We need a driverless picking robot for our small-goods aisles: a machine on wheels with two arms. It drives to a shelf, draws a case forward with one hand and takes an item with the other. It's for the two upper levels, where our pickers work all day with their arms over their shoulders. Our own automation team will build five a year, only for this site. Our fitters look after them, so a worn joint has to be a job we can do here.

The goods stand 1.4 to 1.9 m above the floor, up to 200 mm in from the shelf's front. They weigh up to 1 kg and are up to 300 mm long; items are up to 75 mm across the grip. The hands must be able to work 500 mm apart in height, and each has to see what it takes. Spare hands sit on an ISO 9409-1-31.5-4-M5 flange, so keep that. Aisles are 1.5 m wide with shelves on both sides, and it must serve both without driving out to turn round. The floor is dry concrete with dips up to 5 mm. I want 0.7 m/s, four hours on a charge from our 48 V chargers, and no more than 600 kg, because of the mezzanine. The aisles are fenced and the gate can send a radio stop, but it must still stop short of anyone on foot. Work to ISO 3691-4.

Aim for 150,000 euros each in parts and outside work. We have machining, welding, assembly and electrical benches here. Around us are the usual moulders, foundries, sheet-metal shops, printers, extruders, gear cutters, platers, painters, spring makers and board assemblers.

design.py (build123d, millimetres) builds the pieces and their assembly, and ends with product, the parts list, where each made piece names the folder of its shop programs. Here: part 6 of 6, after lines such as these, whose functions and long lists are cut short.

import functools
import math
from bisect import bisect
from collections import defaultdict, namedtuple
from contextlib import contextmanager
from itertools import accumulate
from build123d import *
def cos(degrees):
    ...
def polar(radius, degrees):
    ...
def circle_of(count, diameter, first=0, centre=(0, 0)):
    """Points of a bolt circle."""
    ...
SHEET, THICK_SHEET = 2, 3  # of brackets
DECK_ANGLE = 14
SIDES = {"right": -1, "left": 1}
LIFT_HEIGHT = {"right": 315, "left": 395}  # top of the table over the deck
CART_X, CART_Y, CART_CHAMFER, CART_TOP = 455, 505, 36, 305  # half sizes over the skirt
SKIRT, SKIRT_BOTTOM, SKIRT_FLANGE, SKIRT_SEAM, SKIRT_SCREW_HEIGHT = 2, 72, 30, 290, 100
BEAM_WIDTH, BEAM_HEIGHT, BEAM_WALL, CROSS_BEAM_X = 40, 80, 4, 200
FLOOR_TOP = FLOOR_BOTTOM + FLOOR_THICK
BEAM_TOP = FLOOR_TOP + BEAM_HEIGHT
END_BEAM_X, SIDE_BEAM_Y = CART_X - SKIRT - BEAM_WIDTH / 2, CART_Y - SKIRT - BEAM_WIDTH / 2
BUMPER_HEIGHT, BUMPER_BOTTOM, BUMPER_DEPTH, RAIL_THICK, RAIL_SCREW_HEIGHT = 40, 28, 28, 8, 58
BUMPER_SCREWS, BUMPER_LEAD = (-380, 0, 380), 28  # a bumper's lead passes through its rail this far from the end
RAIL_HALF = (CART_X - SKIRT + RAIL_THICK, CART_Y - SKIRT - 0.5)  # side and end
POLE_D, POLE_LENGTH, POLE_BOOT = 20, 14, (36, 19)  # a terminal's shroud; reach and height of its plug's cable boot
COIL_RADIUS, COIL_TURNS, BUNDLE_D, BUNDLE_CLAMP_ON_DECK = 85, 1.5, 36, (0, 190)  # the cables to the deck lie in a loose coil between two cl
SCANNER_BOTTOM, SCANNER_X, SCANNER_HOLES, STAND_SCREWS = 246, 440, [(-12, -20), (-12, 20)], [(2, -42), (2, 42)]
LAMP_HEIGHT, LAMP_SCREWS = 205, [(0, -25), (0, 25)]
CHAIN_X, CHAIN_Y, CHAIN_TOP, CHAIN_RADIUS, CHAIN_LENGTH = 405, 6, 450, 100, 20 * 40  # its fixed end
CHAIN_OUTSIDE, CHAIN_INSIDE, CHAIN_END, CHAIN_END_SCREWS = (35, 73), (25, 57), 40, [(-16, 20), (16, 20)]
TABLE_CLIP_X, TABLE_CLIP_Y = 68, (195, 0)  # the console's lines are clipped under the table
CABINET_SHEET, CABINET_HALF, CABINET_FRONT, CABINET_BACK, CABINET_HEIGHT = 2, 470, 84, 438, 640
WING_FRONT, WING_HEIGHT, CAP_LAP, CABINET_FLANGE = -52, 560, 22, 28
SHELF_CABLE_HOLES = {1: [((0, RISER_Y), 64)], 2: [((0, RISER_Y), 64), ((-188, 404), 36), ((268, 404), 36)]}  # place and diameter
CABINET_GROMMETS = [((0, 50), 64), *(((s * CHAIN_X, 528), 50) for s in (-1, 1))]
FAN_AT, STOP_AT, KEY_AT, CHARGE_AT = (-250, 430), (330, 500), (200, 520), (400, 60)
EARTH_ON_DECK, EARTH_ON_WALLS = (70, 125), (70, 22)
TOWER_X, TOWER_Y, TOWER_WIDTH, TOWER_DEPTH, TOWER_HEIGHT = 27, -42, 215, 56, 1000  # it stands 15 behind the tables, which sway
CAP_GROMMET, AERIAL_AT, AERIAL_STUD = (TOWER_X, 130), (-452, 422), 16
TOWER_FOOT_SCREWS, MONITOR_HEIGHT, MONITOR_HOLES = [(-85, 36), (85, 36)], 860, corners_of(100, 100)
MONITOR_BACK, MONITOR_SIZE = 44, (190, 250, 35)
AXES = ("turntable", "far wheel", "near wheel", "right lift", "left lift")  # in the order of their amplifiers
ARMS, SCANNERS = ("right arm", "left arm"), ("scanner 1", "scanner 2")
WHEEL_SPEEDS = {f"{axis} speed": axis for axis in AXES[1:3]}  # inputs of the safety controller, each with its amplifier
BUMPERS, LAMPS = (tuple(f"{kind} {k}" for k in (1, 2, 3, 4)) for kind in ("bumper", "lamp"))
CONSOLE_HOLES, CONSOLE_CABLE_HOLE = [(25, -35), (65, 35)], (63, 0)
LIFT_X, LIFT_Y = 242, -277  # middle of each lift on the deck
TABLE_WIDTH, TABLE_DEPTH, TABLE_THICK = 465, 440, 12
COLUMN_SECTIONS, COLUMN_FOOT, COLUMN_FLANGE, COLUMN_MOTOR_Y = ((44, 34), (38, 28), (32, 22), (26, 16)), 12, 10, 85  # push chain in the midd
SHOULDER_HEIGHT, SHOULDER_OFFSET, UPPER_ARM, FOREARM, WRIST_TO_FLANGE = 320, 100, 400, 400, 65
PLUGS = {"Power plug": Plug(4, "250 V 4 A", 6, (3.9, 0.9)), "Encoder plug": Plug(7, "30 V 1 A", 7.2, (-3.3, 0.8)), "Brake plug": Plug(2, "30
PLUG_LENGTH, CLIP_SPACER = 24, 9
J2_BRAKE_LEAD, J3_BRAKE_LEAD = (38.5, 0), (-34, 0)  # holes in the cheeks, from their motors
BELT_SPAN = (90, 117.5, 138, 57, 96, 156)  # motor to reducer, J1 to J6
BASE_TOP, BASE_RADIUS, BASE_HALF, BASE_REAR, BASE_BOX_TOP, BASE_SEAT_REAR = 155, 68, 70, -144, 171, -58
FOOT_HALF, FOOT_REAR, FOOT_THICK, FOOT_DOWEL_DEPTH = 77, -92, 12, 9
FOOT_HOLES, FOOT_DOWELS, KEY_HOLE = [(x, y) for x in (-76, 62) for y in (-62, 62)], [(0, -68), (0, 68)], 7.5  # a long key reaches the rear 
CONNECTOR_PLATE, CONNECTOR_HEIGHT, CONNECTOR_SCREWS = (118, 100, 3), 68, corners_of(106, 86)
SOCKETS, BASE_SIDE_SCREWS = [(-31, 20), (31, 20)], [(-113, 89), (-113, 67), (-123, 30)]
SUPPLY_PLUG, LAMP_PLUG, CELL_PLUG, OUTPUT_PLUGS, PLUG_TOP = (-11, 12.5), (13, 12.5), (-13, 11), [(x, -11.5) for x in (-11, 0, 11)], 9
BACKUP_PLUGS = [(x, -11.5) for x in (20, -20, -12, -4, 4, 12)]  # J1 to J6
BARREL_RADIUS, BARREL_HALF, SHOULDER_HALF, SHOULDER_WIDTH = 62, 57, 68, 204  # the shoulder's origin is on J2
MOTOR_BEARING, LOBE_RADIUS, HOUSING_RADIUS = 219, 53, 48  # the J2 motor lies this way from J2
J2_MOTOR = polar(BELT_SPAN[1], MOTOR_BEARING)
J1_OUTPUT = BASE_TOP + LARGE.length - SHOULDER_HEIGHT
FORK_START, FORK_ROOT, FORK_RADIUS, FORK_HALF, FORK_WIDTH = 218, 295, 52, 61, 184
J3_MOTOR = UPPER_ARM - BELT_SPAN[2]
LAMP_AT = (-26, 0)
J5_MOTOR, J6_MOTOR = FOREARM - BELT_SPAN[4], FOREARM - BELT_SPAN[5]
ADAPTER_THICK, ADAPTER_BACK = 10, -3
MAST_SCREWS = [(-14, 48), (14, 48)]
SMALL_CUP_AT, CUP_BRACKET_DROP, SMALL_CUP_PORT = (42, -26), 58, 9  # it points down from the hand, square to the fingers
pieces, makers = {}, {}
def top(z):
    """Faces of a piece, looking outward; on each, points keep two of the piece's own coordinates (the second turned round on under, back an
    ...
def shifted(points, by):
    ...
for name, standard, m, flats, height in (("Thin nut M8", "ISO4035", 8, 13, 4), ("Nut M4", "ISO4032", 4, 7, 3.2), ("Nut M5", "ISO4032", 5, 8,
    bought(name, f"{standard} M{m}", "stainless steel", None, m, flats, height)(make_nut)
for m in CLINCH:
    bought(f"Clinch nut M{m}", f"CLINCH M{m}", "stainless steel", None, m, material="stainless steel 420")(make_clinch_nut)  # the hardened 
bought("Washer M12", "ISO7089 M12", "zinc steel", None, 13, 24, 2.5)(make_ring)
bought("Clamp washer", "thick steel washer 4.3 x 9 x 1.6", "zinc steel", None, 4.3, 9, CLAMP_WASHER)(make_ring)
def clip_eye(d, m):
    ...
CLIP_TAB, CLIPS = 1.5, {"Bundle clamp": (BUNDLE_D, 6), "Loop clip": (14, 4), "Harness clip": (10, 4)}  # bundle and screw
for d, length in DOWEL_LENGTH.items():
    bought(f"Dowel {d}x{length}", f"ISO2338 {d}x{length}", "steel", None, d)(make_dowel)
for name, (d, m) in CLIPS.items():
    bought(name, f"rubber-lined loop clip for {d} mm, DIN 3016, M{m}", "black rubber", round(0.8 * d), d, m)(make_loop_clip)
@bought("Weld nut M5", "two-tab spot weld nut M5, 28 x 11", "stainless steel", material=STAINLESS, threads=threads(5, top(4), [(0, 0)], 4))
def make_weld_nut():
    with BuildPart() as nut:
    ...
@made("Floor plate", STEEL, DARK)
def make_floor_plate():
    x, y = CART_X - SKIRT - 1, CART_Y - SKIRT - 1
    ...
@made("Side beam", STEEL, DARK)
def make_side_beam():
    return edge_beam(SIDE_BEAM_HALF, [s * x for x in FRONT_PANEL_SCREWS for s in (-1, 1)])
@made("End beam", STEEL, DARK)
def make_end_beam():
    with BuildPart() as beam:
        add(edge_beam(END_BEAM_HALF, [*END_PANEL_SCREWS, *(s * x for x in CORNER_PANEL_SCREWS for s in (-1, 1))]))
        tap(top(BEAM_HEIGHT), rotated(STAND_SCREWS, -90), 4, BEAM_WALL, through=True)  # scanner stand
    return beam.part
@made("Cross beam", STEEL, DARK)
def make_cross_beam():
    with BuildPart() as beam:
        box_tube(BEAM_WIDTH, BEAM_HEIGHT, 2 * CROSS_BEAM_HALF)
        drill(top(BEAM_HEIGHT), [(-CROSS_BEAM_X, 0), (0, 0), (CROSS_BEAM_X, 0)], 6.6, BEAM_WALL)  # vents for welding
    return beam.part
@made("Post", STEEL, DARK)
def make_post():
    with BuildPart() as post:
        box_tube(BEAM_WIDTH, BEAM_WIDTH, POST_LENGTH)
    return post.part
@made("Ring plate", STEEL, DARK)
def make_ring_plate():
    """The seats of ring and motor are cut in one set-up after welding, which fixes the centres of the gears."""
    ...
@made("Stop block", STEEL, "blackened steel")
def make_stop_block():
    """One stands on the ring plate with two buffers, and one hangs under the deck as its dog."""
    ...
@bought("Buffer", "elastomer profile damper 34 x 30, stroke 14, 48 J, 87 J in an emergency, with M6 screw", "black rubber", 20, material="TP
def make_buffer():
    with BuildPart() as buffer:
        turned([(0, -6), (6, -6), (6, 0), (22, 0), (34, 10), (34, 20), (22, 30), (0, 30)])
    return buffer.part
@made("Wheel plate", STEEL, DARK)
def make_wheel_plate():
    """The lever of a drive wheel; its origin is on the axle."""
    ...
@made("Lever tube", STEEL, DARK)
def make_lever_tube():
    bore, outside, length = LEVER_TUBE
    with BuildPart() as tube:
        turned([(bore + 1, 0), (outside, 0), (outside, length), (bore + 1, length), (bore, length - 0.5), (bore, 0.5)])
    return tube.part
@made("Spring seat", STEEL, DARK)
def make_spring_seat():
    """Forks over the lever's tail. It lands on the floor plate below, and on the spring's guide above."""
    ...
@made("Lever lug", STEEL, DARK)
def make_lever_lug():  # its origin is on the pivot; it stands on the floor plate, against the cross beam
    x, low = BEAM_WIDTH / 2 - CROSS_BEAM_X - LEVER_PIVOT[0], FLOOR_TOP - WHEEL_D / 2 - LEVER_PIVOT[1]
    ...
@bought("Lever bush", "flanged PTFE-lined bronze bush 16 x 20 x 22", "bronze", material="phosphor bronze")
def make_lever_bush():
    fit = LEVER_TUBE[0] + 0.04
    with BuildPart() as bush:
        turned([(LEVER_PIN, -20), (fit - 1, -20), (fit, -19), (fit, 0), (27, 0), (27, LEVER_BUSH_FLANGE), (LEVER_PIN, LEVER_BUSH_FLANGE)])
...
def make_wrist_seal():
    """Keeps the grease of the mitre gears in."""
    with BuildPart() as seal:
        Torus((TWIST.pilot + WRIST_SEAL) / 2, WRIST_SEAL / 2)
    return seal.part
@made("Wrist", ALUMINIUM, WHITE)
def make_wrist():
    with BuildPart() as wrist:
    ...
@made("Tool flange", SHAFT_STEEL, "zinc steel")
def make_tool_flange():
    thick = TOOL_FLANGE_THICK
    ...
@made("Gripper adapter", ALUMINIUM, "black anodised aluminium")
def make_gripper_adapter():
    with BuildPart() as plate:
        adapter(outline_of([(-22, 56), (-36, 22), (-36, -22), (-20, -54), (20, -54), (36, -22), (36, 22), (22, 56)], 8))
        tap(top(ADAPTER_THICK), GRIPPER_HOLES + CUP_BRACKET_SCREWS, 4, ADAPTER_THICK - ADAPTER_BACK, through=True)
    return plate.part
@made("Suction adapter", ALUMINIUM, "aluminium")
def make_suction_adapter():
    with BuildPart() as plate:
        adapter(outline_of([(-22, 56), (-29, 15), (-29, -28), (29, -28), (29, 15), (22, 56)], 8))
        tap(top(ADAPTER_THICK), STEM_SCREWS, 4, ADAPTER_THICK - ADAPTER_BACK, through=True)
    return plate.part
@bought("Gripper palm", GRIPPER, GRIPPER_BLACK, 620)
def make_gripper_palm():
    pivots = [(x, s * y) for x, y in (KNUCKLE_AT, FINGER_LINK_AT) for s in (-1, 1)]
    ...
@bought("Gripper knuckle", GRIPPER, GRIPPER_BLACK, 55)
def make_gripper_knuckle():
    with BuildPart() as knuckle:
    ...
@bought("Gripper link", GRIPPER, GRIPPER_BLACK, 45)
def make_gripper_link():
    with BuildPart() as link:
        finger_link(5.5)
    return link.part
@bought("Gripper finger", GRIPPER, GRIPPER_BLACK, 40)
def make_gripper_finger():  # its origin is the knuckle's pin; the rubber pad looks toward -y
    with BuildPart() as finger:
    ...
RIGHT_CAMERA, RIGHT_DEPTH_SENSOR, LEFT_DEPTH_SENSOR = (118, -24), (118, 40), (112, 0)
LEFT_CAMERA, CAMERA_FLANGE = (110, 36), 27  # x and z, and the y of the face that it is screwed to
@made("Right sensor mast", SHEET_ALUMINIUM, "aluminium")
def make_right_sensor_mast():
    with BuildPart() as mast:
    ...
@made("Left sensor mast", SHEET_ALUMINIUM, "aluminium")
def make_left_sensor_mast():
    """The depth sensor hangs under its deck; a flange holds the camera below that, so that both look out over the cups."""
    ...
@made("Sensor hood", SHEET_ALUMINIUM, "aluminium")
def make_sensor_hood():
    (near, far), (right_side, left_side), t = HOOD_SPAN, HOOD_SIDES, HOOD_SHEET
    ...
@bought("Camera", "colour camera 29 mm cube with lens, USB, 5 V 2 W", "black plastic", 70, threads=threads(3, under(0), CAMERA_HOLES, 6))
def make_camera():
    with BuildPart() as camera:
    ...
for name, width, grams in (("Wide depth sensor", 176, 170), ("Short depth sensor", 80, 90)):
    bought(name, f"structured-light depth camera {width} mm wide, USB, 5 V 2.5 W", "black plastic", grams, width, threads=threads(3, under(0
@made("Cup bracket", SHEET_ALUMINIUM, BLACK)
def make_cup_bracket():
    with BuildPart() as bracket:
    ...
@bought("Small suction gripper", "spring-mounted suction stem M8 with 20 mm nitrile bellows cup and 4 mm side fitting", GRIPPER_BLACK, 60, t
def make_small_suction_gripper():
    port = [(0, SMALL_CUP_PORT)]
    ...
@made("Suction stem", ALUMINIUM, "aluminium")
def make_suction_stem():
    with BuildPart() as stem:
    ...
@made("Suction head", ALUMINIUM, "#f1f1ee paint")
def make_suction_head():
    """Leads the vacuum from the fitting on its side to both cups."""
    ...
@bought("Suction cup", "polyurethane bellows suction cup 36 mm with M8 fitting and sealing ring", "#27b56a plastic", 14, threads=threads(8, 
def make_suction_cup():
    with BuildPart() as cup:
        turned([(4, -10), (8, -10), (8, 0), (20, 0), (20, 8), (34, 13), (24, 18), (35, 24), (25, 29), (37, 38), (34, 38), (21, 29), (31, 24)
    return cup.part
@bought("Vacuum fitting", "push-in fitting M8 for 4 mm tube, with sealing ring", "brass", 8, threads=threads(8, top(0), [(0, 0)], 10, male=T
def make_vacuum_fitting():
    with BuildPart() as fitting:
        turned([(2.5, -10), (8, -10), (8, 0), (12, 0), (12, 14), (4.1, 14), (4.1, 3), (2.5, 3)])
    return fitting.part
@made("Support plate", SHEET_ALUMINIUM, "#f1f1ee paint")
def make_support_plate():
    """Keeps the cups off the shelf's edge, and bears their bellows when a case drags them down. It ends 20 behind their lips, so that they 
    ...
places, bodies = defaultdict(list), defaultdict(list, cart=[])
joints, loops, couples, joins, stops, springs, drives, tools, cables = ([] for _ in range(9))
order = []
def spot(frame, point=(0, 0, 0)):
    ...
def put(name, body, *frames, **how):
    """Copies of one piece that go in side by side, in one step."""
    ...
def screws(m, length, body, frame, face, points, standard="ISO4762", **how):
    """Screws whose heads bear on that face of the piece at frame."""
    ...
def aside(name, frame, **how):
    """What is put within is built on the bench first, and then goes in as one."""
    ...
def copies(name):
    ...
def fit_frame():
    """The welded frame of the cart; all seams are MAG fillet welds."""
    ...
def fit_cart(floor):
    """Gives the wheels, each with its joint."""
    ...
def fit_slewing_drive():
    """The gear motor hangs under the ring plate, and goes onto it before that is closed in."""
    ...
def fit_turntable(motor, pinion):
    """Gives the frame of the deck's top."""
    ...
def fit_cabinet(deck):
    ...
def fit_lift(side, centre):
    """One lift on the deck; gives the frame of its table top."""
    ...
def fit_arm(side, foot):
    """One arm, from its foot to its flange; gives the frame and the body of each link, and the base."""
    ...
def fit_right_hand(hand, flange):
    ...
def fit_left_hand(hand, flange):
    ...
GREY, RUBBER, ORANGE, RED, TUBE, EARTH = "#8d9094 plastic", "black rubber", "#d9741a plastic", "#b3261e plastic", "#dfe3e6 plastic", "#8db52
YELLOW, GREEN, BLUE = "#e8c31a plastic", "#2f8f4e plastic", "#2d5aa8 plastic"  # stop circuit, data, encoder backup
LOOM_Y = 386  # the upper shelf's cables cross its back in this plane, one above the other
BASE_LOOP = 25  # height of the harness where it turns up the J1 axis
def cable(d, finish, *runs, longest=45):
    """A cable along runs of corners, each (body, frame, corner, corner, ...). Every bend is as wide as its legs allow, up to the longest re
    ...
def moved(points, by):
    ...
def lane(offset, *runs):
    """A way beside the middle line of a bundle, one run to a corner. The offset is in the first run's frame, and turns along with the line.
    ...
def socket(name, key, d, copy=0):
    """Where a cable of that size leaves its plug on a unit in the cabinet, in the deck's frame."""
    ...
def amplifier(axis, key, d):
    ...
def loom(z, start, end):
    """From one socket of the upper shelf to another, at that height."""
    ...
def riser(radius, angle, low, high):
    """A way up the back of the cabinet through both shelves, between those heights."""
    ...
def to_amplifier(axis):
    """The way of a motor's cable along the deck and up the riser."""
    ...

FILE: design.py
def wire_cart(deck):
    cart, low, steps = Pos(), FLOOR_TOP + clip_eye(*CLIPS["Bundle clamp"])[1], round(8 * COIL_TURNS)
    coil = [(*polar(COIL_RADIUS / cos(22.5), 45 * k + 22.5), low + 13 * k) for k in range(steps + 1)]
    high, clamp = low - FLOOR_TOP, BUNDLE_CLAMP_ON_DECK[1]
    middle = [("cart", cart, (COIL_RADIUS, -50, low), *coil[:steps // 2]), ("deck", cart, *coil[steps // 2:], (-38, -88, 232), (8, -56, 243), (0, 0, 262)),
              ("deck", deck, (0, 0, 52), (0, 100, 52), (0, clamp - 35, high), (0, clamp + 35, high))]

    def bundled(d, finish, place, start, end):
        """Through the coil, whose 1,100 mm wind up or open by half a turn as the deck swings."""
        cable(d, finish, *start, *lane((place[0], 0, place[1]), *middle), ("deck", deck, *end))

    def to_upper_shelf(angle, end):
        up = riser(22, angle, 80 - 16 * cos(2 * angle), 385)
        return [(up[0][0], 290, up[0][2]), *up, end]

    # The batteries' leads are 35 mm2
    poles = [("cart", frame, *[(out, 0, POLE_BOOT[1]) for out in (0, POLE_BOOT[0], POLE_BOOT[0] + 30)]) for frame in places["Battery plug"]]
    cable(12, RUBBER, poles[1], poles[2][:3])
    bundled(12, RUBBER, (-6, 0), [poles[0], ("cart", cart, (-200, -304, 212), (-90, -275, 200), (79, -180, 160), (79, -110, low))], [(-6, 285, 24), (20, 354, 30), (69, 331, 63), socket("Contactor", "battery minus", 12)])
    bundled(12, RED, (6, 0), [poles[3], ("cart", cart, (200, -304, 205), (104, -230, 160), (91, -125, low))], [(8, 310, 12), (48, 372, 12), (92, 335, 63), socket("Contactor", "battery plus", 12)])
    routes = ([("cart", cart, (128, 186, 125), (128, 190, 50), (160, 100, 50), (162, -126, 50), (94, -126, 56))],
              [("far wheel lever", cart, (0, 233, 143), (60, 228, 143)), ("cart", cart, (85, 175, 52), (148, 80, 50), (152, -114, 50), (85, -114, 50))],
              [("near wheel lever", cart, (0, -233, 143), (60, -226, 143)), ("cart", cart, (85, -115, 78))])
    for axis, place, route in zip(AXES, ((9, -9.6), (0, -8.2), (0, 8.2)), routes):
        bundled(8, ORANGE, place, route, to_amplifier(axis))
    for side, s in SIDES.items():
        cable(8, ORANGE, ("deck", deck * Pos(s * LIFT_X, LIFT_Y), (0, COLUMN_MOTOR_Y + 43, 125), (-24, 140, 16), (-40, 232, 16)),
              ("deck", deck, (s * 165, -42, 8), (s * 145, 32, 8), (s * 22, 35, 50), (s * 22, 150, 50), *to_amplifier(f"{side} lift")))

    # Each scanner has three leads (ranges, supply, and OSSD pair with field selection), each bumper and lamp one; those of one end pass under the battery together
    inward = ([(112, -160, -35), (72, -120, -60)], [(-150, 30, -8), (-156, -30, -70), (-130, -110, -70), (-40, -160, -70), (70, -145, -70)])
    for k, scanner in enumerate(SCANNERS):
        end, t, gap = Rot(0, 0, 180 * k), 2 * k - 1, BEAM_TOP + 5

        def under_tray(by):
            return lane((0, by, 0), ("cart", end, *[(x, -80, gap) for x in (END_BEAM_X - by / 3, END_BEAM_X - 21, CROSS_BEAM_X - 45)]), ("cart", cart, *moved(inward[k], (0, 0, gap))))

        bundled(6, RUBBER, (-8.5, 8.8 * t), [("cart", end, (SCANNER_X - 7, -30, 268), (END_BEAM_X, -80, 268)), *under_tray(0)], to_upper_shelf(-30 + 18 * k, socket("Computer", scanner, 6)))
        bundled(4, RUBBER, (0, 15 * t), [("cart", end, (SCANNER_X - 10, -30, 256), (END_BEAM_X - 3, -74, 256)), *under_tray(6)], to_upper_shelf(200 + 12 * k, socket("24 V block", scanner, 4)))
        bundled(5, YELLOW, (-4.7, 13.2 * t), [("cart", end, (SCANNER_X - 5, -30, 279), (END_BEAM_X + 2, -86, 279)), *under_tray(-6)], to_upper_shelf(290 + 15 * k, socket("Safety controller", scanner, 5)))
        for s, bumper, lamp in zip((-1, 1), BUMPERS[2 * k:], LAMPS[2 * k:]):
            facet = end * Rot(0, 0, 90) * Pos(0, -CART_X) * Plane((s * FACET.origin.X, FACET.origin.Y, 0), (1, s, 0), (s, -1, 0)).location
            along = [(END_BEAM_X, s * 420, gap + 12), *[(END_BEAM_X, -45, gap + 12)] * (s > 0)]
            rail = end * Rot(0, 0, 45 + 45 * s) * Pos(RAIL_HALF[s > 0] - BUMPER_LEAD, SKIRT - (CART_Y, CART_X)[s > 0])
            edge = [(0, -RAIL_THICK, RAIL_SCREW_HEIGHT), (0, 28, RAIL_SCREW_HEIGHT), (0, 28, gap + 12)]
            bundled(4, RUBBER, (15 * t, 2.2 * s), [("cart", rail, *edge), ("cart", end, *along), *under_tray(11 * s)], to_upper_shelf(246 + 24 * k + 6 * s, socket("Safety controller", bumper, 4)))
            bundled(3, RUBBER, (9.5 + 1.6 * s, 9.8 + 1.6 * t), [("cart", facet, (0, LAMP_HEIGHT - 8, 0), (0, LAMP_HEIGHT - 8, -22)), ("cart", end, *moved(along, (0, 0, 4))), *under_tray(15 * s)],
                    to_upper_shelf(7 + 18 * k + 4.5 * s, socket("Computer", lamp, 3)))


def wire_cabinet(deck):
    def link(d, finish, *points):
        cable(d, finish, ("deck", deck, *points))

    def behind(point, y):
        return point[0], y, point[2]

    # 48 V, from the contactor's box; all but the inverter's two lines have a fuse there
    for pole, finish, z in (("minus", RUBBER, 106), ("plus", RED, 92)):
        start, end = socket("Contactor", pole, 12), socket("Inverter", pole, 12)
        link(12, finish, start, (start[0], 426, z), (end[0] + 60, 426, z), end)
    start, end = socket("Contactor", "converter", 8), socket("Converter", "48 V", 8)
    link(8, RED, start, (start[0], 315, end[2]), behind(end, 315), end)
    start = socket("Contactor", "charger", 11)
    link(11, RED, start, behind(start, 350), (CHARGE_AT[0], 350, CHARGE_AT[1]), (CHARGE_AT[0], CABINET_BACK - 28, CHARGE_AT[1]))
    start = socket("Contactor", "key", 4)
    link(4, RUBBER, start, (start[0], 400, 84), *riser(22, 80, 84, 590), (KEY_AT[0], 360, 590), (KEY_AT[0], 360, KEY_AT[1]), (KEY_AT[0], CABINET_BACK - 43, KEY_AT[1]))

    # 200 V, through the fuse block
    start, end = socket("Inverter", "200 V", 11), socket("Fuse block", "200 V", 11)
    link(11, RUBBER, start, (start[0] + 60, 415, 30), (-60, 415, 14), *riser(0, 0, 14, 432), (end[0], LOOM_Y - 12, 410), end)
    for copy, (arm, angle) in enumerate(zip(ARMS, (150, 172))):
        start, end = socket("Fuse block", arm, 7), socket("Arm controller", "200 V", 7, copy)
        link(7, RUBBER, start, (start[0], 374 - 8 * copy, 378), *riser(21, angle, 323, 378)[::-1], (end[0] + 60 - 120 * copy, 424, 300), end)
    for k, axis in enumerate(AXES):
        link(6, RUBBER, *loom(428 + 7 * k, socket("Fuse block", axis, 6), amplifier(axis, "200 V", 6)))
    for copy, axis in enumerate(AXES[3:]):  # the lifts' braking resistors
        start, end, x = amplifier(axis, "resistor", 5), socket("Braking resistor", "amplifier", 5, copy), (-260, -205)[copy]
        link(5, RUBBER, start, behind(start, 372), (x, 372, 420), (x, 195, end[2]), (x, 180, end[2]), end)

    # 24 V, through its block
    start, end = socket("Converter", "24 V", 6), socket("24 V block", "24 V", 6)
    link(6, RED, start, behind(start, 385), *riser(22, 226, start[2], 385), end)
    for k, axis in enumerate(AXES):
        link(4, RED, *loom(468 + 5 * k, socket("24 V block", axis, 4), amplifier(axis, "24 V", 4)))
    for key, name, z in (("safety", "Safety controller", 440), ("computer", "Computer", 446), ("vacuum", "Vacuum unit", 452)):
        link(4, RED, *loom(z, socket("24 V block", key, 4), socket(name, "24 V", 4)))
    start = socket("24 V block", "fan", 4)
    link(4, RED, start, (start[0], CABINET_BACK - 12, 475), (FAN_AT[0] + 60, CABINET_BACK - 12, 475))

    # Stop circuit, two channels in each cable
    for k, axis in enumerate(AXES):
        link(4, YELLOW, *loom(494 + 5 * k, socket("Safety controller", axis, 4), amplifier(axis, "stop", 4)))
    for k, (speed, axis) in enumerate(WHEEL_SPEEDS.items()):
        link(5, YELLOW, *loom(536 + 6 * k, amplifier(axis, "speed", 5), socket("Safety controller", speed, 5)))
    for copy, arm in enumerate(ARMS):
        for d, finish, name, key, angle, z in ((4, YELLOW, "Safety controller", "stop", 128 - 24 * copy, 460), (5, GREEN, "Computer", "network", 116 - 24 * copy, 472)):
            start, end = socket(name, arm, d), socket("Arm controller", key, d, copy)
            link(d, finish, start, *riser(22, angle, 290 + d, z + 6 * copy)[::-1], (end[0] + 40 - 80 * copy, 420, 290 + d), end)
    start = socket("Safety controller", "stop button", 4)
    link(4, YELLOW, start, (start[0], 366, STOP_AT[1]), (STOP_AT[0], 366, STOP_AT[1]), (STOP_AT[0], CABINET_BACK - 43, STOP_AT[1]))
    link(4, YELLOW, socket("Safety controller", "pilot", 4), *riser(22, 66, CHARGE_AT[1], 420)[::-1], (CHARGE_AT[0] - 15, CABINET_BACK - 20, CHARGE_AT[1]))

    # Commands and signals
    link(5, GREEN, *loom(522, socket("Computer", "bus", 5), amplifier(AXES[-1], "bus in", 5)))
    for axis, after in zip(AXES[1:], AXES):
        link(5, GREEN, *loom(530, amplifier(axis, "bus out", 5), amplifier(after, "bus in", 5)))
    link(4, GREEN, *loom(434, socket("Safety controller", "computer", 4), socket("Computer", "safety", 4)))
    link(4, GREEN, *loom(410, socket("Computer", "vacuum", 4), socket("Vacuum unit", "signals", 4)))
    start = socket("Computer", "monitor", 7)
    link(7, RUBBER, start, behind(start, 374), (start[0], 374, 560), (*CAP_GROMMET, 560), (*CAP_GROMMET, 690), (TOWER_X, 20, 690), (TOWER_X, 20, MONITOR_HEIGHT - MONITOR_SIZE[1] / 2))
    start, (x, z) = socket("Computer", "lift sensor", 4), shifted([CABINET_GROMMETS[1][0]], (-16, 6))[0]
    link(4, RUBBER, start, behind(start, 368), (start[0] - 14, 368, 545), (x, 180, 545), (x, 130, z), (x, 65, z), (x - 12, WING_FRONT + 14, z + 12))
    for name, by in (("Safety controller", -2), ("Computer", 2)):
        start = socket(name, "aerial", 3)
        link(3, RUBBER, start, behind(start, 360), (start[0], 360, 600 + by), (AERIAL_AT[0], AERIAL_AT[1] + by, 600 + by), (AERIAL_AT[0], AERIAL_AT[1] + by, CABINET_HEIGHT - AERIAL_STUD))

    earth, (x, z), start = (*EARTH_ON_DECK, 6), EARTH_ON_WALLS, socket("Inverter", "earth", 4)
    link(4, EARTH, start, behind(start, 410), (start[0], 410, 4), (34, 410, 4), (42, 240, 4), (46, 140, 16), earth)
    link(4, EARTH, earth, (x, CABINET_FRONT + 24, z), (x, CABINET_FRONT + 12, z))
    link(4, EARTH, earth, (42, 140, 22), (42, 290, 16), (x, 380, z), (x, CABINET_BACK - 10, z))


# In an energy chain, the heaviest outermost: place across the chain, and place in the cabinet's grommet
CHAIN_LINES = {"outer socket": (21, (0, 14)), "gauge": (10, (-9.5, 10)), "console": (4, (10, 11)), "cup": (-2.5, (8, 6)), "hand": (-9.5, (5, -2)), "inner socket": (-21.5, (-6, 0))}
WRAP_PITCH, WRAP_TURNS = 14, 7  # of the spiral that binds the hand's cable and tube


def dress_arm(side, deck, frames, links):
    """From the cabinet to an arm: six lines lie in the energy chain, tied to the comb at each of its ends, and two go on outside the arm to the hand."""
    (foot, shoulder, *_, flange), left, s = frames, side == "left", SIDES[side]
    (x, z), table, hand = CABINET_GROMMETS[1 + left][0], links[0], (links[6], flange * Pos(WRIST_TO_FLANGE, 0, 0))
    shelf_x, shelf_y = SHELF_CABLE_HOLES[2][1 + left][0]
    fixed, moving, level = s * CHAIN_X, s * (CHAIN_X - 2 * CHAIN_RADIUS), deck * Pos(0, 0, LIFT_HEIGHT[side])

    def in_chain(y):
        """From pin to pin. The bend rises half as fast as the table, like the middle of the lift's column."""
        centre = ((fixed + moving) / 2, (CHAIN_TOP + LIFT_HEIGHT[side] + math.pi * CHAIN_RADIUS - CHAIN_LENGTH) / 2)
        bend = circle_of(8, 2 * CHAIN_RADIUS / cos(22.5), 202.5, centre)[:4][::-s]
        return [("deck", deck, (fixed, y, CHAIN_TOP)), (f"{side} column 2", deck, *[(u, y, v) for u, v in bend]), (table, level, (moving, y, 0))]

    def to_table(line, *start):
        """Through cabinet, grommet and chain; gives the runs, and where the line lies in the chain."""
        across_chain, (u, v) = CHAIN_LINES[line]
        y, high = CHAIN_Y + across_chain, start[-1][2]
        arch = [(x + u, 215, high), (x + u, 140, z + v), (x + u, CABINET_FRONT - 4, z + v), (x, y, z + v), (x, y, CHAIN_TOP + CHAIN_END)]
        return [("deck", deck, *start, *arch), *in_chain(y), (table, level, (moving, y, CHAIN_END))], y

    def from_controller(key, d, u, v, high):
        start = socket("Arm controller", key, d, left)
        return start, (shelf_x + u, shelf_y + v, 330), (shelf_x + u, shelf_y + v, high)

    def from_upper_shelf(name, key, d, y, high):
        start = socket(name, key, d)
        return start, (start[0], y, start[2]), (start[0], y, high)

    for half in (-1, 1):
        cable(33, "black plastic", *in_chain(CHAIN_Y + 16 * half))
    for key, u, (across_base, high) in (("J1 to J3", -7, SOCKETS[0]), ("J4 to J6", 7, SOCKETS[1])):
        outer = s * across_base < 0
        runs, y = to_table("outer socket" if outer else "inner socket", *from_controller(key, 12, u, 0, 584 if outer else 556))
        plug = [(BASE_REAR - CONNECTOR_PLATE[2] - out, -across_base, CONNECTOR_HEIGHT + high) for out in (62 if outer else 34, 28)]
        cable(12, RUBBER, *runs, (table, level, (moving, y, CONNECTOR_HEIGHT + high)), (table, foot, *plug))
    eye = clip_eye(*CLIPS["Harness clip"])[1]
    for line, d, finish, by, start in (("console", 5, RUBBER, -2.2, from_controller("brake release", 5, 1, 8, 570)), ("gauge", 4, RUBBER, 2.6, from_upper_shelf("Vacuum unit", f"{side} gauge", 4, 378, 612))):
        runs, y = to_table(line, *start)
        down, clip, low = moving + s * 50, s * (LIFT_X + TABLE_CLIP_X + by), -TABLE_THICK - eye
        cable(d, finish, *runs, (table, level, (moving, y, 70), (down, y, 70), (down, y, low), (clip, -35, low), (clip, LIFT_Y - 35, low)),
              (table, places["Console foot"][left], *moved([(20, 0, -30), (*CONSOLE_CABLE_HOLE, -30), (*CONSOLE_CABLE_HOLE, 60), (74, 0, 76)], (0, s * by, 0))))

    eye_y, eye_z = clip_eye(*CLIPS["Loop clip"])
    grip = [(ADAPTER_THICK + THICK_SHEET + eye_z, s * (MAST_SCREWS[1][0] + along), MAST_SCREWS[1][1] + eye_y) for along in (50, -6)]

    def run(k, *points):
        return links[k], frames[k], *points

    def clipped(k, clip, *along):
        return links[k], frames[k] * clip, *[(u, eye_y, eye_z) for u in along]

    # Each span between two clips takes one joint's motion: 530 mm for J1, 600 for J2, 550 for J3 and J4, and 580 for J5 and a turn of J6 each way
    hand_y, hanging = CHAIN_Y + CHAIN_LINES["hand"][0], [(-135, -168, -66), (-122, -167, 104)]
    middle = [(table, level, (moving, hand_y + 2, CHAIN_END), (moving, hand_y + 2, 150)), run(0, (-235, 90, 250), (-150, 130, 330)), clipped(1, HOUSING_CLIP, 75, -45),
              run(1, (-205, -80, -122), *hanging), run(2, (207, -166, -72)), clipped(2, FORK_CLIP, -62, -7, 7, 30), run(3, (76, -64, -32), (52, -64, 60), (75, -42, 138)),
              run(4, (200, s * 29, 152)), clipped(4, forearm_top(s).location, -s * 42, s * 60),
              run(4, (396, s * 94, 28), (325, s * 104, 18), (262, s * 120, 50), (285, s * 172, -6), (385, s * 168, -70)), (*hand, (24, s * 120, 20), *grip)]
    runs, _ = to_table("hand", *from_upper_shelf("Computer", f"{side} hand", 9, 377, 538))
    cable(9, GREY, *runs, *lane((0, -2, 0), *middle)[1:], longest=80)
    cups = [(24, -36, 62), (72, -52, -5), (92, -30, -50), (96, 84, -50), (96, 84, 0), (96, 50, 0)] if left else [
        (24, 44, 62), (29, 58, -10), (38, 46, -67), (SMALL_CUP_AT[0], SMALL_CUP_AT[1] + 19, -CUP_BRACKET_DROP - SMALL_CUP_PORT)]
    runs, _ = to_table("cup", *from_upper_shelf("Vacuum unit", f"{side} cup", 4, 378, 606))
    cable(4, TUBE, *runs, *lane((0, 4.7, 0), *middle)[1:], (*hand, *cups), longest=80)
    spiral = [(*polar(12, 90 * k), 66 + WRAP_PITCH * k / 4) for k in range(4 * WRAP_TURNS + 1)]
    cable(3, TUBE, (links[1], shoulder * Plane(hanging[0], z_dir=Vector(hanging[1]) - Vector(hanging[0])).location, *spiral))

    # The grey cable's sheath ends at the hand's clip, and its leads go on
    start = Vector(*grip[1])
    if left:
        cable(4, RUBBER, (*hand, start, (26, -16, 58), (62, -4, 44), (LEFT_CAMERA[0] - 15, CAMERA_FLANGE - 14.5, LEFT_CAMERA[1])))
        cable(4, RUBBER, (*hand, start, (24, -20, 64), (LEFT_DEPTH_SENSOR[0] - 19, -20, 65)))
    else:
        cable(4, RUBBER, (*hand, start, (28, 14, 62), (58, 20, 74), (76, 6, 95), (RIGHT_CAMERA[0] - 15, RIGHT_CAMERA[1] + 6, 96)))
        cable(4, RUBBER, (*hand, start, (26, 18, 60), (58, 26, 72), (76, 29, 95), (RIGHT_DEPTH_SENSOR[0] - 19, 32, 96)))
        cable(5, GREY, (*hand, start, (19, 40, 54), (16, 39, 6)))  # to the gripper


# The harness inside an arm. By kind and joint: each lead's place in the bundle; those of the wrist lie in the middle, for the J4 sleeve
HARNESS = {
    "power": {2: (6.2, 0), 3: (-4.3, -3), 4: (4.3, 3), 5: (1.5, 1.5), 6: (1.5, -1.5)},
    "encoder": {2: (-5, 0), 3: (-4.3, 3), 4: (4.3, -3), 5: (-1.5, 1.5), 6: (-1.5, -1.5)},
    "brake": {2: (-2.2, -4.8), 3: (0, -3.7), 4: (0, 5.9), 5: (0, 3.7), 6: (0, -3.7)},
    "backup": {1: (-4.3, -5.3), 3: (-5, 0), 4: (5, 0), 5: (3.3, 0), 6: (-3.3, 0)},
}
SUPPLY_PLACE, LAMP_PLACE = (0, 4.5), (0, -6.1)

def wire_arm(frames, links):
    """Each motor unit has a power lead and an encoder lead from a socket, a brake lead from a control board and a backup pair from the battery board."""
    def run(k, *points):
        return links[k], frames[k], *points

    def over_cheek(along, y):
        x, z = polar(along, MOTOR_BEARING)
        return x, y, z

    def from_board(link, board, at, *more):
        """From a plug of a board, and on by corners in the board's frame."""
        return links[link], board, (*at, PLUG_TOP), *more

    def at_plug(kind, number, end, *more):
        """From one end of a plug, and on by corners that are given from the middle of that end."""
        (link, bunch), plug = PLUG_BUNCHES[number], PLUGS["Encoder plug" if kind == "backup" else f"{kind.title()} plug"]
        return links[link], frames[link] * bunch * Pos(*plug.place, end * PLUG_LENGTH / 2) * Pos(0, 2.2 * (kind == "backup")), (0, 0, 0), *more

    def backward(one):
        return *one[:2], *one[:1:-1]

    base_board, fork_board, battery_board = *places["Control board"][-2:], places["Battery board"][-1]
    cheek, prong = (half + CLIP_SPACER + clip_eye(*CLIPS["Loop clip"])[1] for half in (SHOULDER_HALF, FORK_HALF))
    head_x, head_y, _ = (ELBOW_CLIP * Pos(0, *clip_eye(*CLIPS["Harness clip"]))).position

    # Between its clips the bundle is free to twist over 470 mm at J1, 450 at J2, 250 at J3 and 350 at J4
    stations = {
        "J1": run(0, (0, 0, BASE_LOOP + 25)), "sleeve": run(1, (-SHOULDER_OFFSET, 0, J1_OUTPUT + 5)), "pedestal": run(1, (-SHOULDER_OFFSET, 0, -107.6)), "housing": run(1, (-SHOULDER_OFFSET, 44, -107.6)),
        "window": run(1, (-92, 48, -82)), "cheek": run(1, over_cheek(112, cheek)), "over board": run(1, over_cheek(38, cheek)), "J2": run(1, (0, cheek, 0)),
        "barrel": run(2, (0, 10, 0)), "tube": run(2, (212, 10, 0)), "fork": run(2, (252, 55, 0)), "prong": run(2, (274, prong, 0)), "prong's clip": run(2, (286, prong, 0)),
        "past board": run(2, (355, prong, 0)), "J3": run(2, (UPPER_ARM, prong, 0)), "elbow": run(3, (0, 20, 0)), "head": run(3, (-62, 20, -18)),
        "under clip": run(3, (head_x, head_y, -20)), "in clip": run(3, (head_x, head_y, -2)), "out of clip": run(3, (head_x, head_y, 10)), "over clip": run(3, (head_x, head_y, 26)),
        "nose": run(3, (-25, -12, 22)), "J4": run(3, (15, 0, 0)), "forearm": run(4, (217, 0, 0)),
    }

    def bundled(place, first, last):
        names = list(stations)
        return lane((*place, 0), *stations.values())[names.index(first):names.index(last) + 1]

    def up_j1(place, side, u, v):
        return run(0, (-105, side * (39 + v), BASE_LOOP + u), (-45, side * (39 + v), BASE_LOOP + u), (*place, BASE_LOOP + u))

    def from_socket(side, u, v, low):
        """From the back of the left or the right socket, and down through the clip beside it."""
        x, y, _ = (BASE_CLIPS[side] * Pos(0, *clip_eye(*CLIPS["Harness clip"]))).position
        high = CONNECTOR_HEIGHT + SOCKETS[0][1]
        return run(0, (BASE_REAR + 10, side * (SOCKETS[1][0] - u), high + v), *[(x + u, y + side * v, z) for z in (high + 3 + v, high - 14, low)])

    # By joint: the corners before a plug, and those of the motor's own leads after it
    before = {1: [(0, 0, -14)], 2: [(0, 0, -14), (-24, -4, -14)], 3: [(0, 0, -12), (4, -30, -8)], 4: [(0, 0, -13), (20, 14, -13)], 5: [(0, 0, -20)], 6: [(0, 0, -20)]}
    after = {1: [(0, 0, 12)], 2: [(0, 0, 12)], 3: [(0, 0, 10), (0, 22, 16)], 4: [(0, 0, 5)], 5: [(0, 0, 12)], 6: [(0, 0, 15)]}
    x, z = J2_MOTOR
    outlets = {1: [(-BELT_SPAN[0] - 31, -3, 30)], 2: [(x - 34, 36, z + 4), (x - 31, 22, z)], 3: [(J3_MOTOR - 21, 18, 0)], 4: [(-20, 0, 19.5 - BELT_SPAN[3])],
               5: [(J5_MOTOR - 31, 12, 0), (J5_MOTOR - 20, 15, 0)], 6: [(J6_MOTOR + 32, -16, 0), (J6_MOTOR + 20, -14, 0)]}

    def to_plug(kind, number):
        return backward(at_plug(kind, number, -1, *before[number]))

    last = {2: "window", 3: "fork", 4: "elbow", 5: "forearm", 6: "forearm"}
    for number, (link, _) in PLUG_BUNCHES.items():
        side = 1 if number < 4 else -1
        for k, (kind, d, finish) in enumerate((("power", 3.5 if number < 3 else 3, ORANGE), ("encoder", 3, GREEN))):
            u, v = polar(3.2, 120 * number + 60 * k)
            if number == 1:
                cable(d, finish, from_socket(side, u, v, 55), to_plug(kind, number))
            else:
                place = HARNESS[kind][number]
                cable(d, finish, from_socket(side, u, v, BASE_LOOP + u), up_j1(place, side, u, v), *bundled(place, "J1", last[number]), to_plug(kind, number))
            by = (0, 3 - 6 * k, 0) if number == 4 else (0, 0, 3 - 6 * k)
            cable(d, finish, at_plug(kind, number, 1, *after[number]), run(link, *moved(outlets[number], by)))

    # The base's board switches the brakes of J1 to J3, the upper arm's those of J4 to J6 and the lamp
    high = CONNECTOR_HEIGHT + SOCKETS[0][1]
    cable(3.5, RUBBER, from_board(0, base_board, SUPPLY_PLUG, (-33, 12, 14)), run(0, (BASE_REAR + 11, 29, high - 7)))
    cable(3.5, RUBBER, from_socket(-1, 0, 0, BASE_LOOP), up_j1(SUPPLY_PLACE, -1, 0, 0), *bundled(SUPPLY_PLACE, "J1", "fork"), backward(from_board(2, fork_board, SUPPLY_PLUG, (-28, 14, 14), (-20, 48, 14))))
    cable(2.5, RUBBER, from_board(2, fork_board, LAMP_PLUG, (8, -6, 16)), *bundled(LAMP_PLACE, "past board", "elbow"), run(3, (*LAMP_AT, 28), (*LAMP_AT, 45.6)))
    cable(2.2, RED, from_board(0, base_board, OUTPUT_PLUGS[2], (-20, -6, 17), (-48, 4, 14)), to_plug("brake", 1))
    for number, at in zip((3, 2), OUTPUT_PLUGS):
        place = HARNESS["brake"][number]
        cable(2.2, RED, from_board(0, base_board, at, (-38, 2 * number - 14, 17)), up_j1(place, 1, 7, 3 * number - 8), *bundled(place, "J1", last[number]), to_plug("brake", number))
    for number, at in zip((5, 4, 6), OUTPUT_PLUGS):
        cable(2.2, RED, from_board(2, fork_board, at), *bundled(HARNESS["brake"][number], "past board", last[number]), to_plug("brake", number))
    j2, j3 = x + J2_BRAKE_LEAD[0], J3_MOTOR + J3_BRAKE_LEAD[0]
    coils = {1: [(-125, 4, 21), (-127, -32, 55), (-117, -47, 105), (-117, -47, J1_MOTOR_FACE + 13), (-104, -24, J1_MOTOR_FACE + 13)],
             2: [(-99, 42, -61), (j2, 42, z), (j2, -45, z), (j2, -81, z), (x + 28, -81, z)],
             3: [(254, 42, -15), (j3 + 4, 30, -20), (j3, -35, 0), (j3, -72, 0), (J3_MOTOR - 24, -72, 0)],
             4: [(-26, 1, -46), (-25, 10, -29), (30, 10, -29), (41, 6, -29), (41, 5, 15 - BELT_SPAN[3])],
             5: [(275, -37, 11), (J5_MOTOR - 15, -40, 6)],
             6: [(272, -37, -9), (272, 40, -9), (J6_MOTOR + 15, 40, -6)]}
    for number, corners in coils.items():
        cable(2.2, RED, at_plug("brake", number, 1), run(PLUG_BUNCHES[number][0], *corners))

    # The lithium cell, and from the battery board a pair of cores to the backup poles of each encoder's plug
    for pole, finish in zip((-1, 1), (RED, RUBBER)):
        cable(1.5, finish, from_board(1, battery_board, (CELL_PLUG[0] + pole, CELL_PLUG[1]), (-28 + pole, 0, 13), (-28 + pole, -60, 13), (20 * pole, -74, 12)), (links[1], places["Encoder battery"][-1], (20 * pole, 0, 12), (13 * pole, 0, 12)))
    for number, at in enumerate(BACKUP_PLUGS, 1):
        place = HARNESS["backup"].get(number)
        if number == 1:
            ways = [from_board(1, battery_board, at, (16, -34, 20)), *bundled(place, "J1", "cheek")[::-1], backward(up_j1(place, 1, -6, 3))]
        elif number == 2:
            ways = [from_board(1, battery_board, at, (-24, -40, 16))]
        else:
            ways = [from_board(1, battery_board, at, (at[0] / 2, 6, 16)), *bundled(place, "over board", last[number])]
        cable(1.5, BLUE, *ways, backward(at_plug("backup", 2, -1, (0, 0, -10))) if number == 2 else to_plug("backup", number))


wheels = []


def fit_robot():
    floor = fit_frame()
    slewing = fit_slewing_drive()
    wheels.extend(fit_cart(floor))
    deck = fit_turntable(*slewing)
    feet = {side: fit_lift(side, deck * Pos(s * LIFT_X, LIFT_Y)) * ARM_AT for side, s in SIDES.items()}
    fit_cabinet(deck)
    for side, fit_hand in (("right", fit_right_hand), ("left", fit_left_hand)):
        with aside(f"{side} arm", feet[side]):
            frames, links, base = fit_arm(side, feet[side])
        for x, y in FOOT_HOLES:  # each is set in from the side, and driven from above
            screws(8, 25, links[0], feet[side], top(FOOT_THICK), [(x, y)], path=[(0, 0, 27), (0, math.copysign(50, y), 0)])
        for x, y in FOOT_HOLES[:2]:
            joins.append([put("Hole plug", links[0], feet[side] * Pos(x, y, BASE_BOX_TOP - 1.5), travel=10), base, "press"])
        fit_hand(links[-1], frames[-1] * Pos(WRIST_TO_FLANGE, 0, 0))
        wire_arm(frames, links)
        dress_arm(side, deck, frames, links)
    wire_cart(deck)
    wire_cabinet(deck)


if __name__ == "__main__":
    fit_robot()
    assembly = Compound(children=[
        *copies("Thin nut M8"),  # Thin nut M8
        *copies("Nut M4"),  # Nut M4
        *copies("Nut M5"),  # Nut M5
        *copies("Nut M10"),  # Nut M10
        *copies("Nut M12"),  # Nut M12
        *copies("Clinch nut M3"),  # Clinch nut M3
        *copies("Clinch nut M4"),  # Clinch nut M4
        *copies("Washer M12"),  # Washer M12
        *copies("Clamp washer"),  # Clamp washer
        *copies("Dowel 3x8"),  # Dowel 3x8
        *copies("Dowel 4x10"),  # Dowel 4x10
        *copies("Dowel 5x12"),  # Dowel 5x12
        *copies("Dowel 6x16"),  # Dowel 6x16
        *copies("Dowel 8x20"),  # Dowel 8x20
        *copies("Bundle clamp"),  # Bundle clamp
        *copies("Loop clip"),  # Loop clip
        *copies("Harness clip"),  # Harness clip
        *copies("Weld nut M5"),  # Weld nut M5
        *copies("Floor plate"),  # Floor plate
        *copies("Side beam"),  # Side beam
        *copies("End beam"),  # End beam
        *copies("Cross beam"),  # Cross beam
        *copies("Post"),  # Post
        *copies("Ring plate"),  # Ring plate
        *copies("Stop block"),  # Stop block
        *copies("Buffer"),  # Buffer
        *copies("Wheel plate"),  # Wheel plate
        *copies("Lever tube"),  # Lever tube
        *copies("Spring seat"),  # Spring seat
        *copies("Lever lug"),  # Lever lug
        *copies("Lever bush"),  # Lever bush
        *copies("Wheel spring"),  # Wheel spring
        *copies("Lever pin"),  # Lever pin
        *copies("Spring spacer"),  # Spring spacer
        *copies("Spring guide"),  # Spring guide
        *copies("Spring washer"),  # Spring washer
        *copies("Spring bolt"),  # Spring bolt
        *copies("Castor plate"),  # Castor plate
        *copies("Castor top"),  # Castor top
        *copies("Castor fork"),  # Castor fork
        *copies("Castor wheel"),  # Castor wheel
        *copies("Gear motor"),  # Gear motor
        *copies("Gear motor shaft"),  # Gear motor shaft
        *copies("Wheel motor"),  # Wheel motor
        *copies("Wheel motor flange"),  # Wheel motor flange
        *copies("Drive wheel"),  # Drive wheel
        *copies("Slewing ring inner"),  # Slewing ring inner
        *copies("Slewing ring outer"),  # Slewing ring outer
        *copies("Pinion"),  # Pinion
        *copies("Pinion guard"),  # Pinion guard
        *copies("Battery"),  # Battery
        *copies("Battery plug"),  # Battery plug
        *copies("Battery tray"),  # Battery tray
        *copies("Battery pad"),  # Battery pad
        *copies("Battery strap"),  # Battery strap
        *copies("Front panel"),  # Front panel
        *copies("End panel"),  # End panel
        *copies("Seam strip"),  # Seam strip
        *copies("Right corner panel"),  # Right corner panel
        *copies("Left corner panel"),  # Left corner panel
        *copies("Corner lamp"),  # Corner lamp
        *copies("Corner lens"),  # Corner lens
        *copies("Side rail"),  # Side rail
        *copies("End rail"),  # End rail
        *copies("Side bumper"),  # Side bumper
        *copies("End bumper"),  # End bumper
        *copies("Scanner stand"),  # Scanner stand
        *copies("Scanner"),  # Scanner
        *copies("Contactor"),  # Contactor
        *copies("Inverter"),  # Inverter
        *copies("Converter"),  # Converter
        *copies("Arm controller"),  # Arm controller
        *copies("Braking resistor"),  # Braking resistor
        *copies("Servo amplifier"),  # Servo amplifier
        *copies("Fuse block"),  # Fuse block
        *copies("24 V block"),  # 24 V block
        *copies("Safety controller"),  # Safety controller
        *copies("Computer"),  # Computer
        *copies("Vacuum unit"),  # Vacuum unit
        *copies("Foot stud"),  # Foot stud
        *copies("Deck"),  # Deck
        *copies("Left cabinet side"),  # Left cabinet side
        *copies("Right cabinet side"),  # Right cabinet side
        *copies("Cabinet front"),  # Cabinet front
        *copies("Lower shelf"),  # Lower shelf
        *copies("Upper shelf"),  # Upper shelf
        *copies("Shelf strip"),  # Shelf strip
        *copies("Cabinet cap"),  # Cabinet cap
        *copies("Aerial"),  # Aerial
        *copies("Cabinet door"),  # Cabinet door
        *copies("Fan"),  # Fan
        *copies("Stop button"),  # Stop button
        *copies("Key switch"),  # Key switch
        *copies("Charging socket"),  # Charging socket
        *copies("Grommet 70"),  # Grommet 70
        *copies("Grommet 64"),  # Grommet 64
        *copies("Grommet 50"),  # Grommet 50
        *copies("Grommet 36"),  # Grommet 36
        *copies("Grommet 25"),  # Grommet 25
        *copies("Grommet 20"),  # Grommet 20
        *copies("Tower"),  # Tower
        *copies("Tower stay"),  # Tower stay
        *copies("Monitor bracket"),  # Monitor bracket
        *copies("Monitor"),  # Monitor
        *copies("Rack tray"),  # Rack tray
        *copies("Lower rack post"),  # Lower rack post
        *copies("Upper rack post"),  # Upper rack post
        *copies("Keyboard"),  # Keyboard
        *copies("Trackball"),  # Trackball
        *copies("Sensor arm"),  # Sensor arm
        *copies("Lift sensor"),  # Lift sensor
        *copies("Console foot"),  # Console foot
        *copies("Console hood"),  # Console hood
        *copies("Console side"),  # Console side
        *copies("Console panel"),  # Console panel
        *copies("Console display"),  # Console display
        *copies("Outer link"),  # Outer link
        *copies("Inner link"),  # Inner link
        *copies("Link bush"),  # Link bush
        *copies("Corner pivot"),  # Corner pivot
        *copies("Middle pivot"),  # Middle pivot
        *copies("Pivot spacer"),  # Pivot spacer
        *copies("Corner block"),  # Corner block
        *copies("Slide block"),  # Slide block
        *copies("Fixed foot"),  # Fixed foot
        *copies("Guide rail"),  # Guide rail
        *copies("Guide carriage"),  # Guide carriage
        *copies("Lift base"),  # Lift base
        *copies("Right table"),  # Right table
        *copies("Left table"),  # Left table
        *copies("Table hatch"),  # Table hatch
        *copies("Chain end"),  # Chain end
        *copies("Chain hanger"),  # Chain hanger
        *copies("Chain arm"),  # Chain arm
        *copies("Lift column"),  # Lift column
        *copies("Lift column stage 1"),  # Lift column stage 1
        *copies("Lift column stage 2"),  # Lift column stage 2
        *copies("Lift column stage 3"),  # Lift column stage 3
        *copies("Lift column head"),  # Lift column head
        *copies("Large reducer"),  # Large reducer
        *copies("Large reducer flexspline"),  # Large reducer flexspline
        *copies("Large reducer wave generator"),  # Large reducer wave generator
        *copies("Elbow reducer"),  # Elbow reducer
        *copies("Elbow reducer flexspline"),  # Elbow reducer flexspline
        *copies("Elbow reducer wave generator"),  # Elbow reducer wave generator
        *copies("Roll reducer"),  # Roll reducer
        *copies("Roll reducer flexspline"),  # Roll reducer flexspline
        *copies("Roll reducer wave generator"),  # Roll reducer wave generator
        *copies("Bend reducer"),  # Bend reducer
        *copies("Bend reducer flexspline"),  # Bend reducer flexspline
        *copies("Bend reducer wave generator"),  # Bend reducer wave generator
        *copies("Flange reducer"),  # Flange reducer
        *copies("Flange reducer flexspline"),  # Flange reducer flexspline
        *copies("Flange reducer wave generator"),  # Flange reducer wave generator
        *copies("J1 sleeve"),  # J1 sleeve
        *copies("J4 sleeve"),  # J4 sleeve
        *copies("400 W motor"),  # 400 W motor
        *copies("400 W motor rotor"),  # 400 W motor rotor
        *copies("150 W motor"),  # 150 W motor
        *copies("150 W motor rotor"),  # 150 W motor rotor
        *copies("50 W motor"),  # 50 W motor
        *copies("50 W motor rotor"),  # 50 W motor rotor
        *copies("Large brake"),  # Large brake
        *copies("Large brake hub"),  # Large brake hub
        *copies("Small brake"),  # Small brake
        *copies("Small brake hub"),  # Small brake hub
        *copies("Wrist brake"),  # Wrist brake
        *copies("Wrist brake hub"),  # Wrist brake hub
        *copies("Power plug"),  # Power plug
        *copies("Encoder plug"),  # Encoder plug
        *copies("Brake plug"),  # Brake plug
        *copies("Clip spacer"),  # Clip spacer
        *copies("Large motor plate"),  # Large motor plate
        *copies("Small motor plate"),  # Small motor plate
        *copies("Elbow motor plate"),  # Elbow motor plate
        *copies("Countersunk screw M4x12"),  # Countersunk screw M4x12
        *copies("Large motor pulley"),  # Large motor pulley
        *copies("Large reducer pulley"),  # Large reducer pulley
        *copies("Small pulley"),  # Small pulley
        *copies("Small hollow pulley"),  # Small hollow pulley
        *copies("J1 belt"),  # J1 belt
        *copies("J2 belt"),  # J2 belt
        *copies("J3 belt"),  # J3 belt
        *copies("J4 belt"),  # J4 belt
        *copies("J5 belt"),  # J5 belt
        *copies("J6 belt"),  # J6 belt
        *copies("Side bearing inner ring"),  # Side bearing inner ring
        *copies("Side bearing outer ring"),  # Side bearing outer ring
        *copies("Wrist bearing inner ring"),  # Wrist bearing inner ring
        *copies("Wrist bearing outer ring"),  # Wrist bearing outer ring
        *copies("Cross shaft bearing inner ring"),  # Cross shaft bearing inner ring
        *copies("Cross shaft bearing outer ring"),  # Cross shaft bearing outer ring
        *copies("Trunnion"),  # Trunnion
        *copies("Wrist trunnion"),  # Wrist trunnion
        *copies("Cross shaft"),  # Cross shaft
        *copies("Key"),  # Key
        *copies("Mitre gear"),  # Mitre gear
        *copies("Control board"),  # Control board
        *copies("Battery board"),  # Battery board
        *copies("Board spacer"),  # Board spacer
        *copies("Encoder battery"),  # Encoder battery
        *copies("Arm socket"),  # Arm socket
        *copies("Stopper bolt"),  # Stopper bolt
        *copies("Hole plug"),  # Hole plug
        *copies("Arm lamp"),  # Arm lamp
        *copies("Arm base"),  # Arm base
        *copies("Index plate"),  # Index plate
        *copies("Connector plate"),  # Connector plate
        *copies("Shoulder"),  # Shoulder
        *copies("Shoulder cover"),  # Shoulder cover
        *copies("Centre cover"),  # Centre cover
        *copies("J2 buffer"),  # J2 buffer
        *copies("J3 buffer"),  # J3 buffer
        *copies("Upper arm"),  # Upper arm
        *copies("Fork cover"),  # Fork cover
        *copies("Elbow"),  # Elbow
        *copies("Head cover"),  # Head cover
        *copies("Neck"),  # Neck
        *copies("Forearm"),  # Forearm
        *copies("Forearm cover"),  # Forearm cover
        *copies("Wrist seal"),  # Wrist seal
        *copies("Wrist"),  # Wrist
        *copies("Tool flange"),  # Tool flange
        *copies("Gripper adapter"),  # Gripper adapter
        *copies("Suction adapter"),  # Suction adapter
        *copies("Gripper palm"),  # Gripper palm
        *copies("Gripper knuckle"),  # Gripper knuckle
        *copies("Gripper link"),  # Gripper link
        *copies("Gripper finger"),  # Gripper finger
        *copies("Right sensor mast"),  # Right sensor mast
        *copies("Left sensor mast"),  # Left sensor mast
        *copies("Sensor hood"),  # Sensor hood
        *copies("Camera"),  # Camera
        *copies("Wide depth sensor"),  # Wide depth sensor
        *copies("Short depth sensor"),  # Short depth sensor
        *copies("Cup bracket"),  # Cup bracket
        *copies("Small suction gripper"),  # Small suction gripper
        *copies("Suction stem"),  # Suction stem
        *copies("Suction head"),  # Suction head
        *copies("Suction cup"),  # Suction cup
        *copies("Vacuum fitting"),  # Vacuum fitting
        *copies("Support plate"),  # Support plate
        *copies("Cap screw M6x20"),  # Cap screw M6x20
        *copies("Set screw M5x8"),  # Set screw M5x8
        *copies("Cap screw M8x20"),  # Cap screw M8x20
        *copies("Cap screw M8x12"),  # Cap screw M8x12
        *copies("Cap screw M6x6"),  # Cap screw M6x6
        *copies("Cap screw M4x10"),  # Cap screw M4x10
        *copies("Cap screw M4x8"),  # Cap screw M4x8
        *copies("Cap screw M6x16"),  # Cap screw M6x16
        *copies("Button screw M4x6"),  # Button screw M4x6
        *copies("Button screw M3x8"),  # Button screw M3x8
        *copies("Button screw M4x10"),  # Button screw M4x10
        *copies("Cap screw M8x40"),  # Cap screw M8x40
        *copies("Cap screw M5x10"),  # Cap screw M5x10
        *copies("Cap screw M8x45"),  # Cap screw M8x45
        *copies("Cap screw M4x16"),  # Cap screw M4x16
        *copies("Cap screw M4x60"),  # Cap screw M4x60
        *copies("Cap screw M4x35"),  # Cap screw M4x35
        *copies("Button screw M3x6"),  # Button screw M3x6
        *copies("Button screw M4x8"),  # Button screw M4x8
        *copies("Cap screw M5x12"),  # Cap screw M5x12
        *copies("Cap screw M6x12"),  # Cap screw M6x12
        *copies("Button screw M5x12"),  # Button screw M5x12
        *copies("Cap screw M5x16"),  # Cap screw M5x16
        *copies("Cap screw M5x8"),  # Cap screw M5x8
        *copies("Cap screw M5x75"),  # Cap screw M5x75
        *copies("Set screw M4x6"),  # Set screw M4x6
        *copies("Cap screw M5x18"),  # Cap screw M5x18
        *copies("Set screw M3x4"),  # Set screw M3x4
        *copies("Cap screw M3x8"),  # Cap screw M3x8
        *copies("Set screw M4x8"),  # Set screw M4x8
        *copies("Cap screw M4x20"),  # Cap screw M4x20
        *copies("Pan screw M4x16"),  # Pan screw M4x16
        *copies("Pan screw M3x8"),  # Pan screw M3x8
        *copies("Pan screw M4x8"),  # Pan screw M4x8
        *copies("Cap screw M4x12"),  # Cap screw M4x12
        *copies("Pan screw M3x10"),  # Pan screw M3x10
        *copies("Pan screw M4x25"),  # Pan screw M4x25
        *copies("Set screw M3x8"),  # Set screw M3x8
        *copies("Cap screw M4x14"),  # Cap screw M4x14
        *copies("Cap screw M3x6"),  # Cap screw M3x6
        *copies("Cap screw M5x20"),  # Cap screw M5x20
        *copies("Cap screw M3x10"),  # Cap screw M3x10
        *copies("Set screw M3x3"),  # Set screw M3x3
        *copies("Pan screw M3x20"),  # Pan screw M3x20
        *copies("Cap screw M8x25"),  # Cap screw M8x25
        *copies("Button screw M3x5"),  # Button screw M3x5
    ])
    product = {
        "name": "Dual-arm mobile picking robot",
        "yearly": 5,

        "pieces": {name: pieces[name] for name in places},
        "bodies": bodies,
        "joins": joins,
        "joints": joints,
        "stops": stops,
        "springs": springs,
        "loops": loops,
        "couples": couples,
        "drives": drives,
        "tools": tools,
        "rolls": {"along": [1, 0, 0], "wheels": wheels},
        # Supply. Two 24 V 100 Ah batteries in series give 48 V, 150 A (300 A for 5 s), by their 160 A breakers, touch-proof plugs and 35 mm2
        #   to the contactor's box. With the breakers off, nothing outside the batteries is live.
        #   On the batteries' side of the contactor: the 50 A charging socket (40 A fuse, 6 mm2), so that flat batteries are charged with the key off,
        #   and the key switch with the coil (2 A fuse). Beyond it: the inverter (140 A at rated load, 280 A at peak) and the converter (16 A fuse, 2.5 mm2).
        #   The key first closes the precharge relay, which fills the capacitors of both through its resistor; the contactor follows after 0.3 s.
        #   200 V, 32 A (65 A for 5 s), from the inverter by the fuse block: both arm controllers (8.5 A each at most, 10 A fuses) and five
        #   servo amplifiers (2.8 A each, 9 A peak, slow 6 A fuses), each by its own cable; 31 A rated and 62 A peak in all.
        #   24 V, 15 A, from the converter by the 24 V block, each by its own cable: logic and brake of each amplifier (0.5 A), safety controller (0.5 A),
        #   scanners (0.35 A each), fan (0.2 A), vacuum unit (2.5 A), and the computer, which passes it on to monitor, lift sensor, lamps and gripper (5 A); 11.4 A in all.
        #   5 V from the computer's USB: cameras and depth sensors, by the grey cables.
        #   3.6 V, 0.3 mA with the key off, from each arm's lithium cell by the battery board: a blue pair to the backup poles of each of its six encoder plugs.
        #   The mean draw is 950 W, so that a charge lasts four hours.
        # Deck, cabinet and door each have their own earth lead to the inverter; cart, lifts and arms are earthed by a core of their motors' cables.
        # Amplifiers 1 to 5 drive turntable, far wheel, near wheel, right lift and left lift; an orange cable takes power, brake and encoder to each.
        #   A lift's descent returns 265 J at 100 W, to its own 150 W resistor. A stop from full speed returns 85 J to each wheel's amplifier, and 45 J
        #   to the turntable's; their built-in 20 W resistors take that every 5 s. Each arm controller has its resistor too.
        # Each arm controller has two cables of 32 cores to the arm's 41-pole sockets: J1 to J3 on the left, J4 to J6 on the right. From there each motor has
        #   an orange lead (three phases and earth; 0.5 mm2 for 400 W, else 0.25) and a green one (5 V, data pair, screen), and each control board one of five cores.
        #   The base's board switches the brakes of J1 to J3, the upper arm's those of J4 to J6 and the lamp, each by a red lead to its coil.
        # Commands, by green cables from the computer: EtherCAT from amplifier to amplifier, Ethernet to each arm controller, valve outputs and switch inputs
        #   to the vacuum unit, and state and reset to the safety controller. The gripper has RS-485 in its grey cable.
        # Stop button, radio stop, charging pilot, each scanner's OSSD pair and each bumper, by a lead of its own, are inputs of the safety controller. It has the computer run all drives down,
        #   and after 0.6 s its two channels, in a yellow cable to each of the five amplifiers and two arm controllers, take the torque off; every brake closes without current.
        # A console's key is wired to the brake release input of its arm's controller, and works during a stop; its gauge has a tube from the vacuum unit.
        # The scanners' protective fields stop the cart short of whoever stands in its way, and are never muted; the bumpers only back them up. Each wheel's amplifier passes its encoder's safe tracks
        #   by a yellow cable to the safety controller, which selects the fields by the scanners' yellow leads. Driving straight, they reach 200 past the side bumpers, and past an end bumper 550
        #   up to 0.3 m/s and 1,200 ahead up to 0.8 m/s; turning, up to 0.3 m/s, they fill a radius of 1,300. A wheel that runs faster than its field allows loses its torque at once.
        # Scanners (ranges, by Ethernet) and lift sensor also report to the computer. The aisle's fence, whose gate sends the radio stop, guards the arms' reach and what lies below the scan plane.
        "cables": cables,
        "order": order,
        "show": [
            {"move": {"roll": 250, "turntable": -DECK_ANGLE, "right lift": 420, "left lift": 300, "right J2": -25, "left J2": -25}, "seconds": 1.7},
            {"move": {"left J2": -75, "left J3": 35, "left J5": 120, "left J6": 90}, "seconds": 1},
            {"move": {"left J2": -45, "left J3": -5, "right J1": 18, "right J2": -70, "right J3": 50, "right J5": 30, "right J6": 90}, "seconds": 1.1},
            {"move": {"finger": -30}, "seconds": 0.4},
            {"move": {"turntable": -60, "right lift": 100, "right J1": -35, "right J4": 25, "right J3": 30, "left J1": 15, "left J4": -20}, "seconds": 1.5},
            {"move": {"finger": 0}, "seconds": 0.4},
        ],
        "spec": {"grams": 500000, "volts": 48, "run_hours": 4,
                 "flows": [{"of": "air", "bar": 0.6, "in": spot(places["Suction cup"][0], (0, 0, 30)), "out": spot(places["Vacuum fitting"][0], (0, 0, 8)), "bore": 2}]},  # the pressure is below that of the room
    }
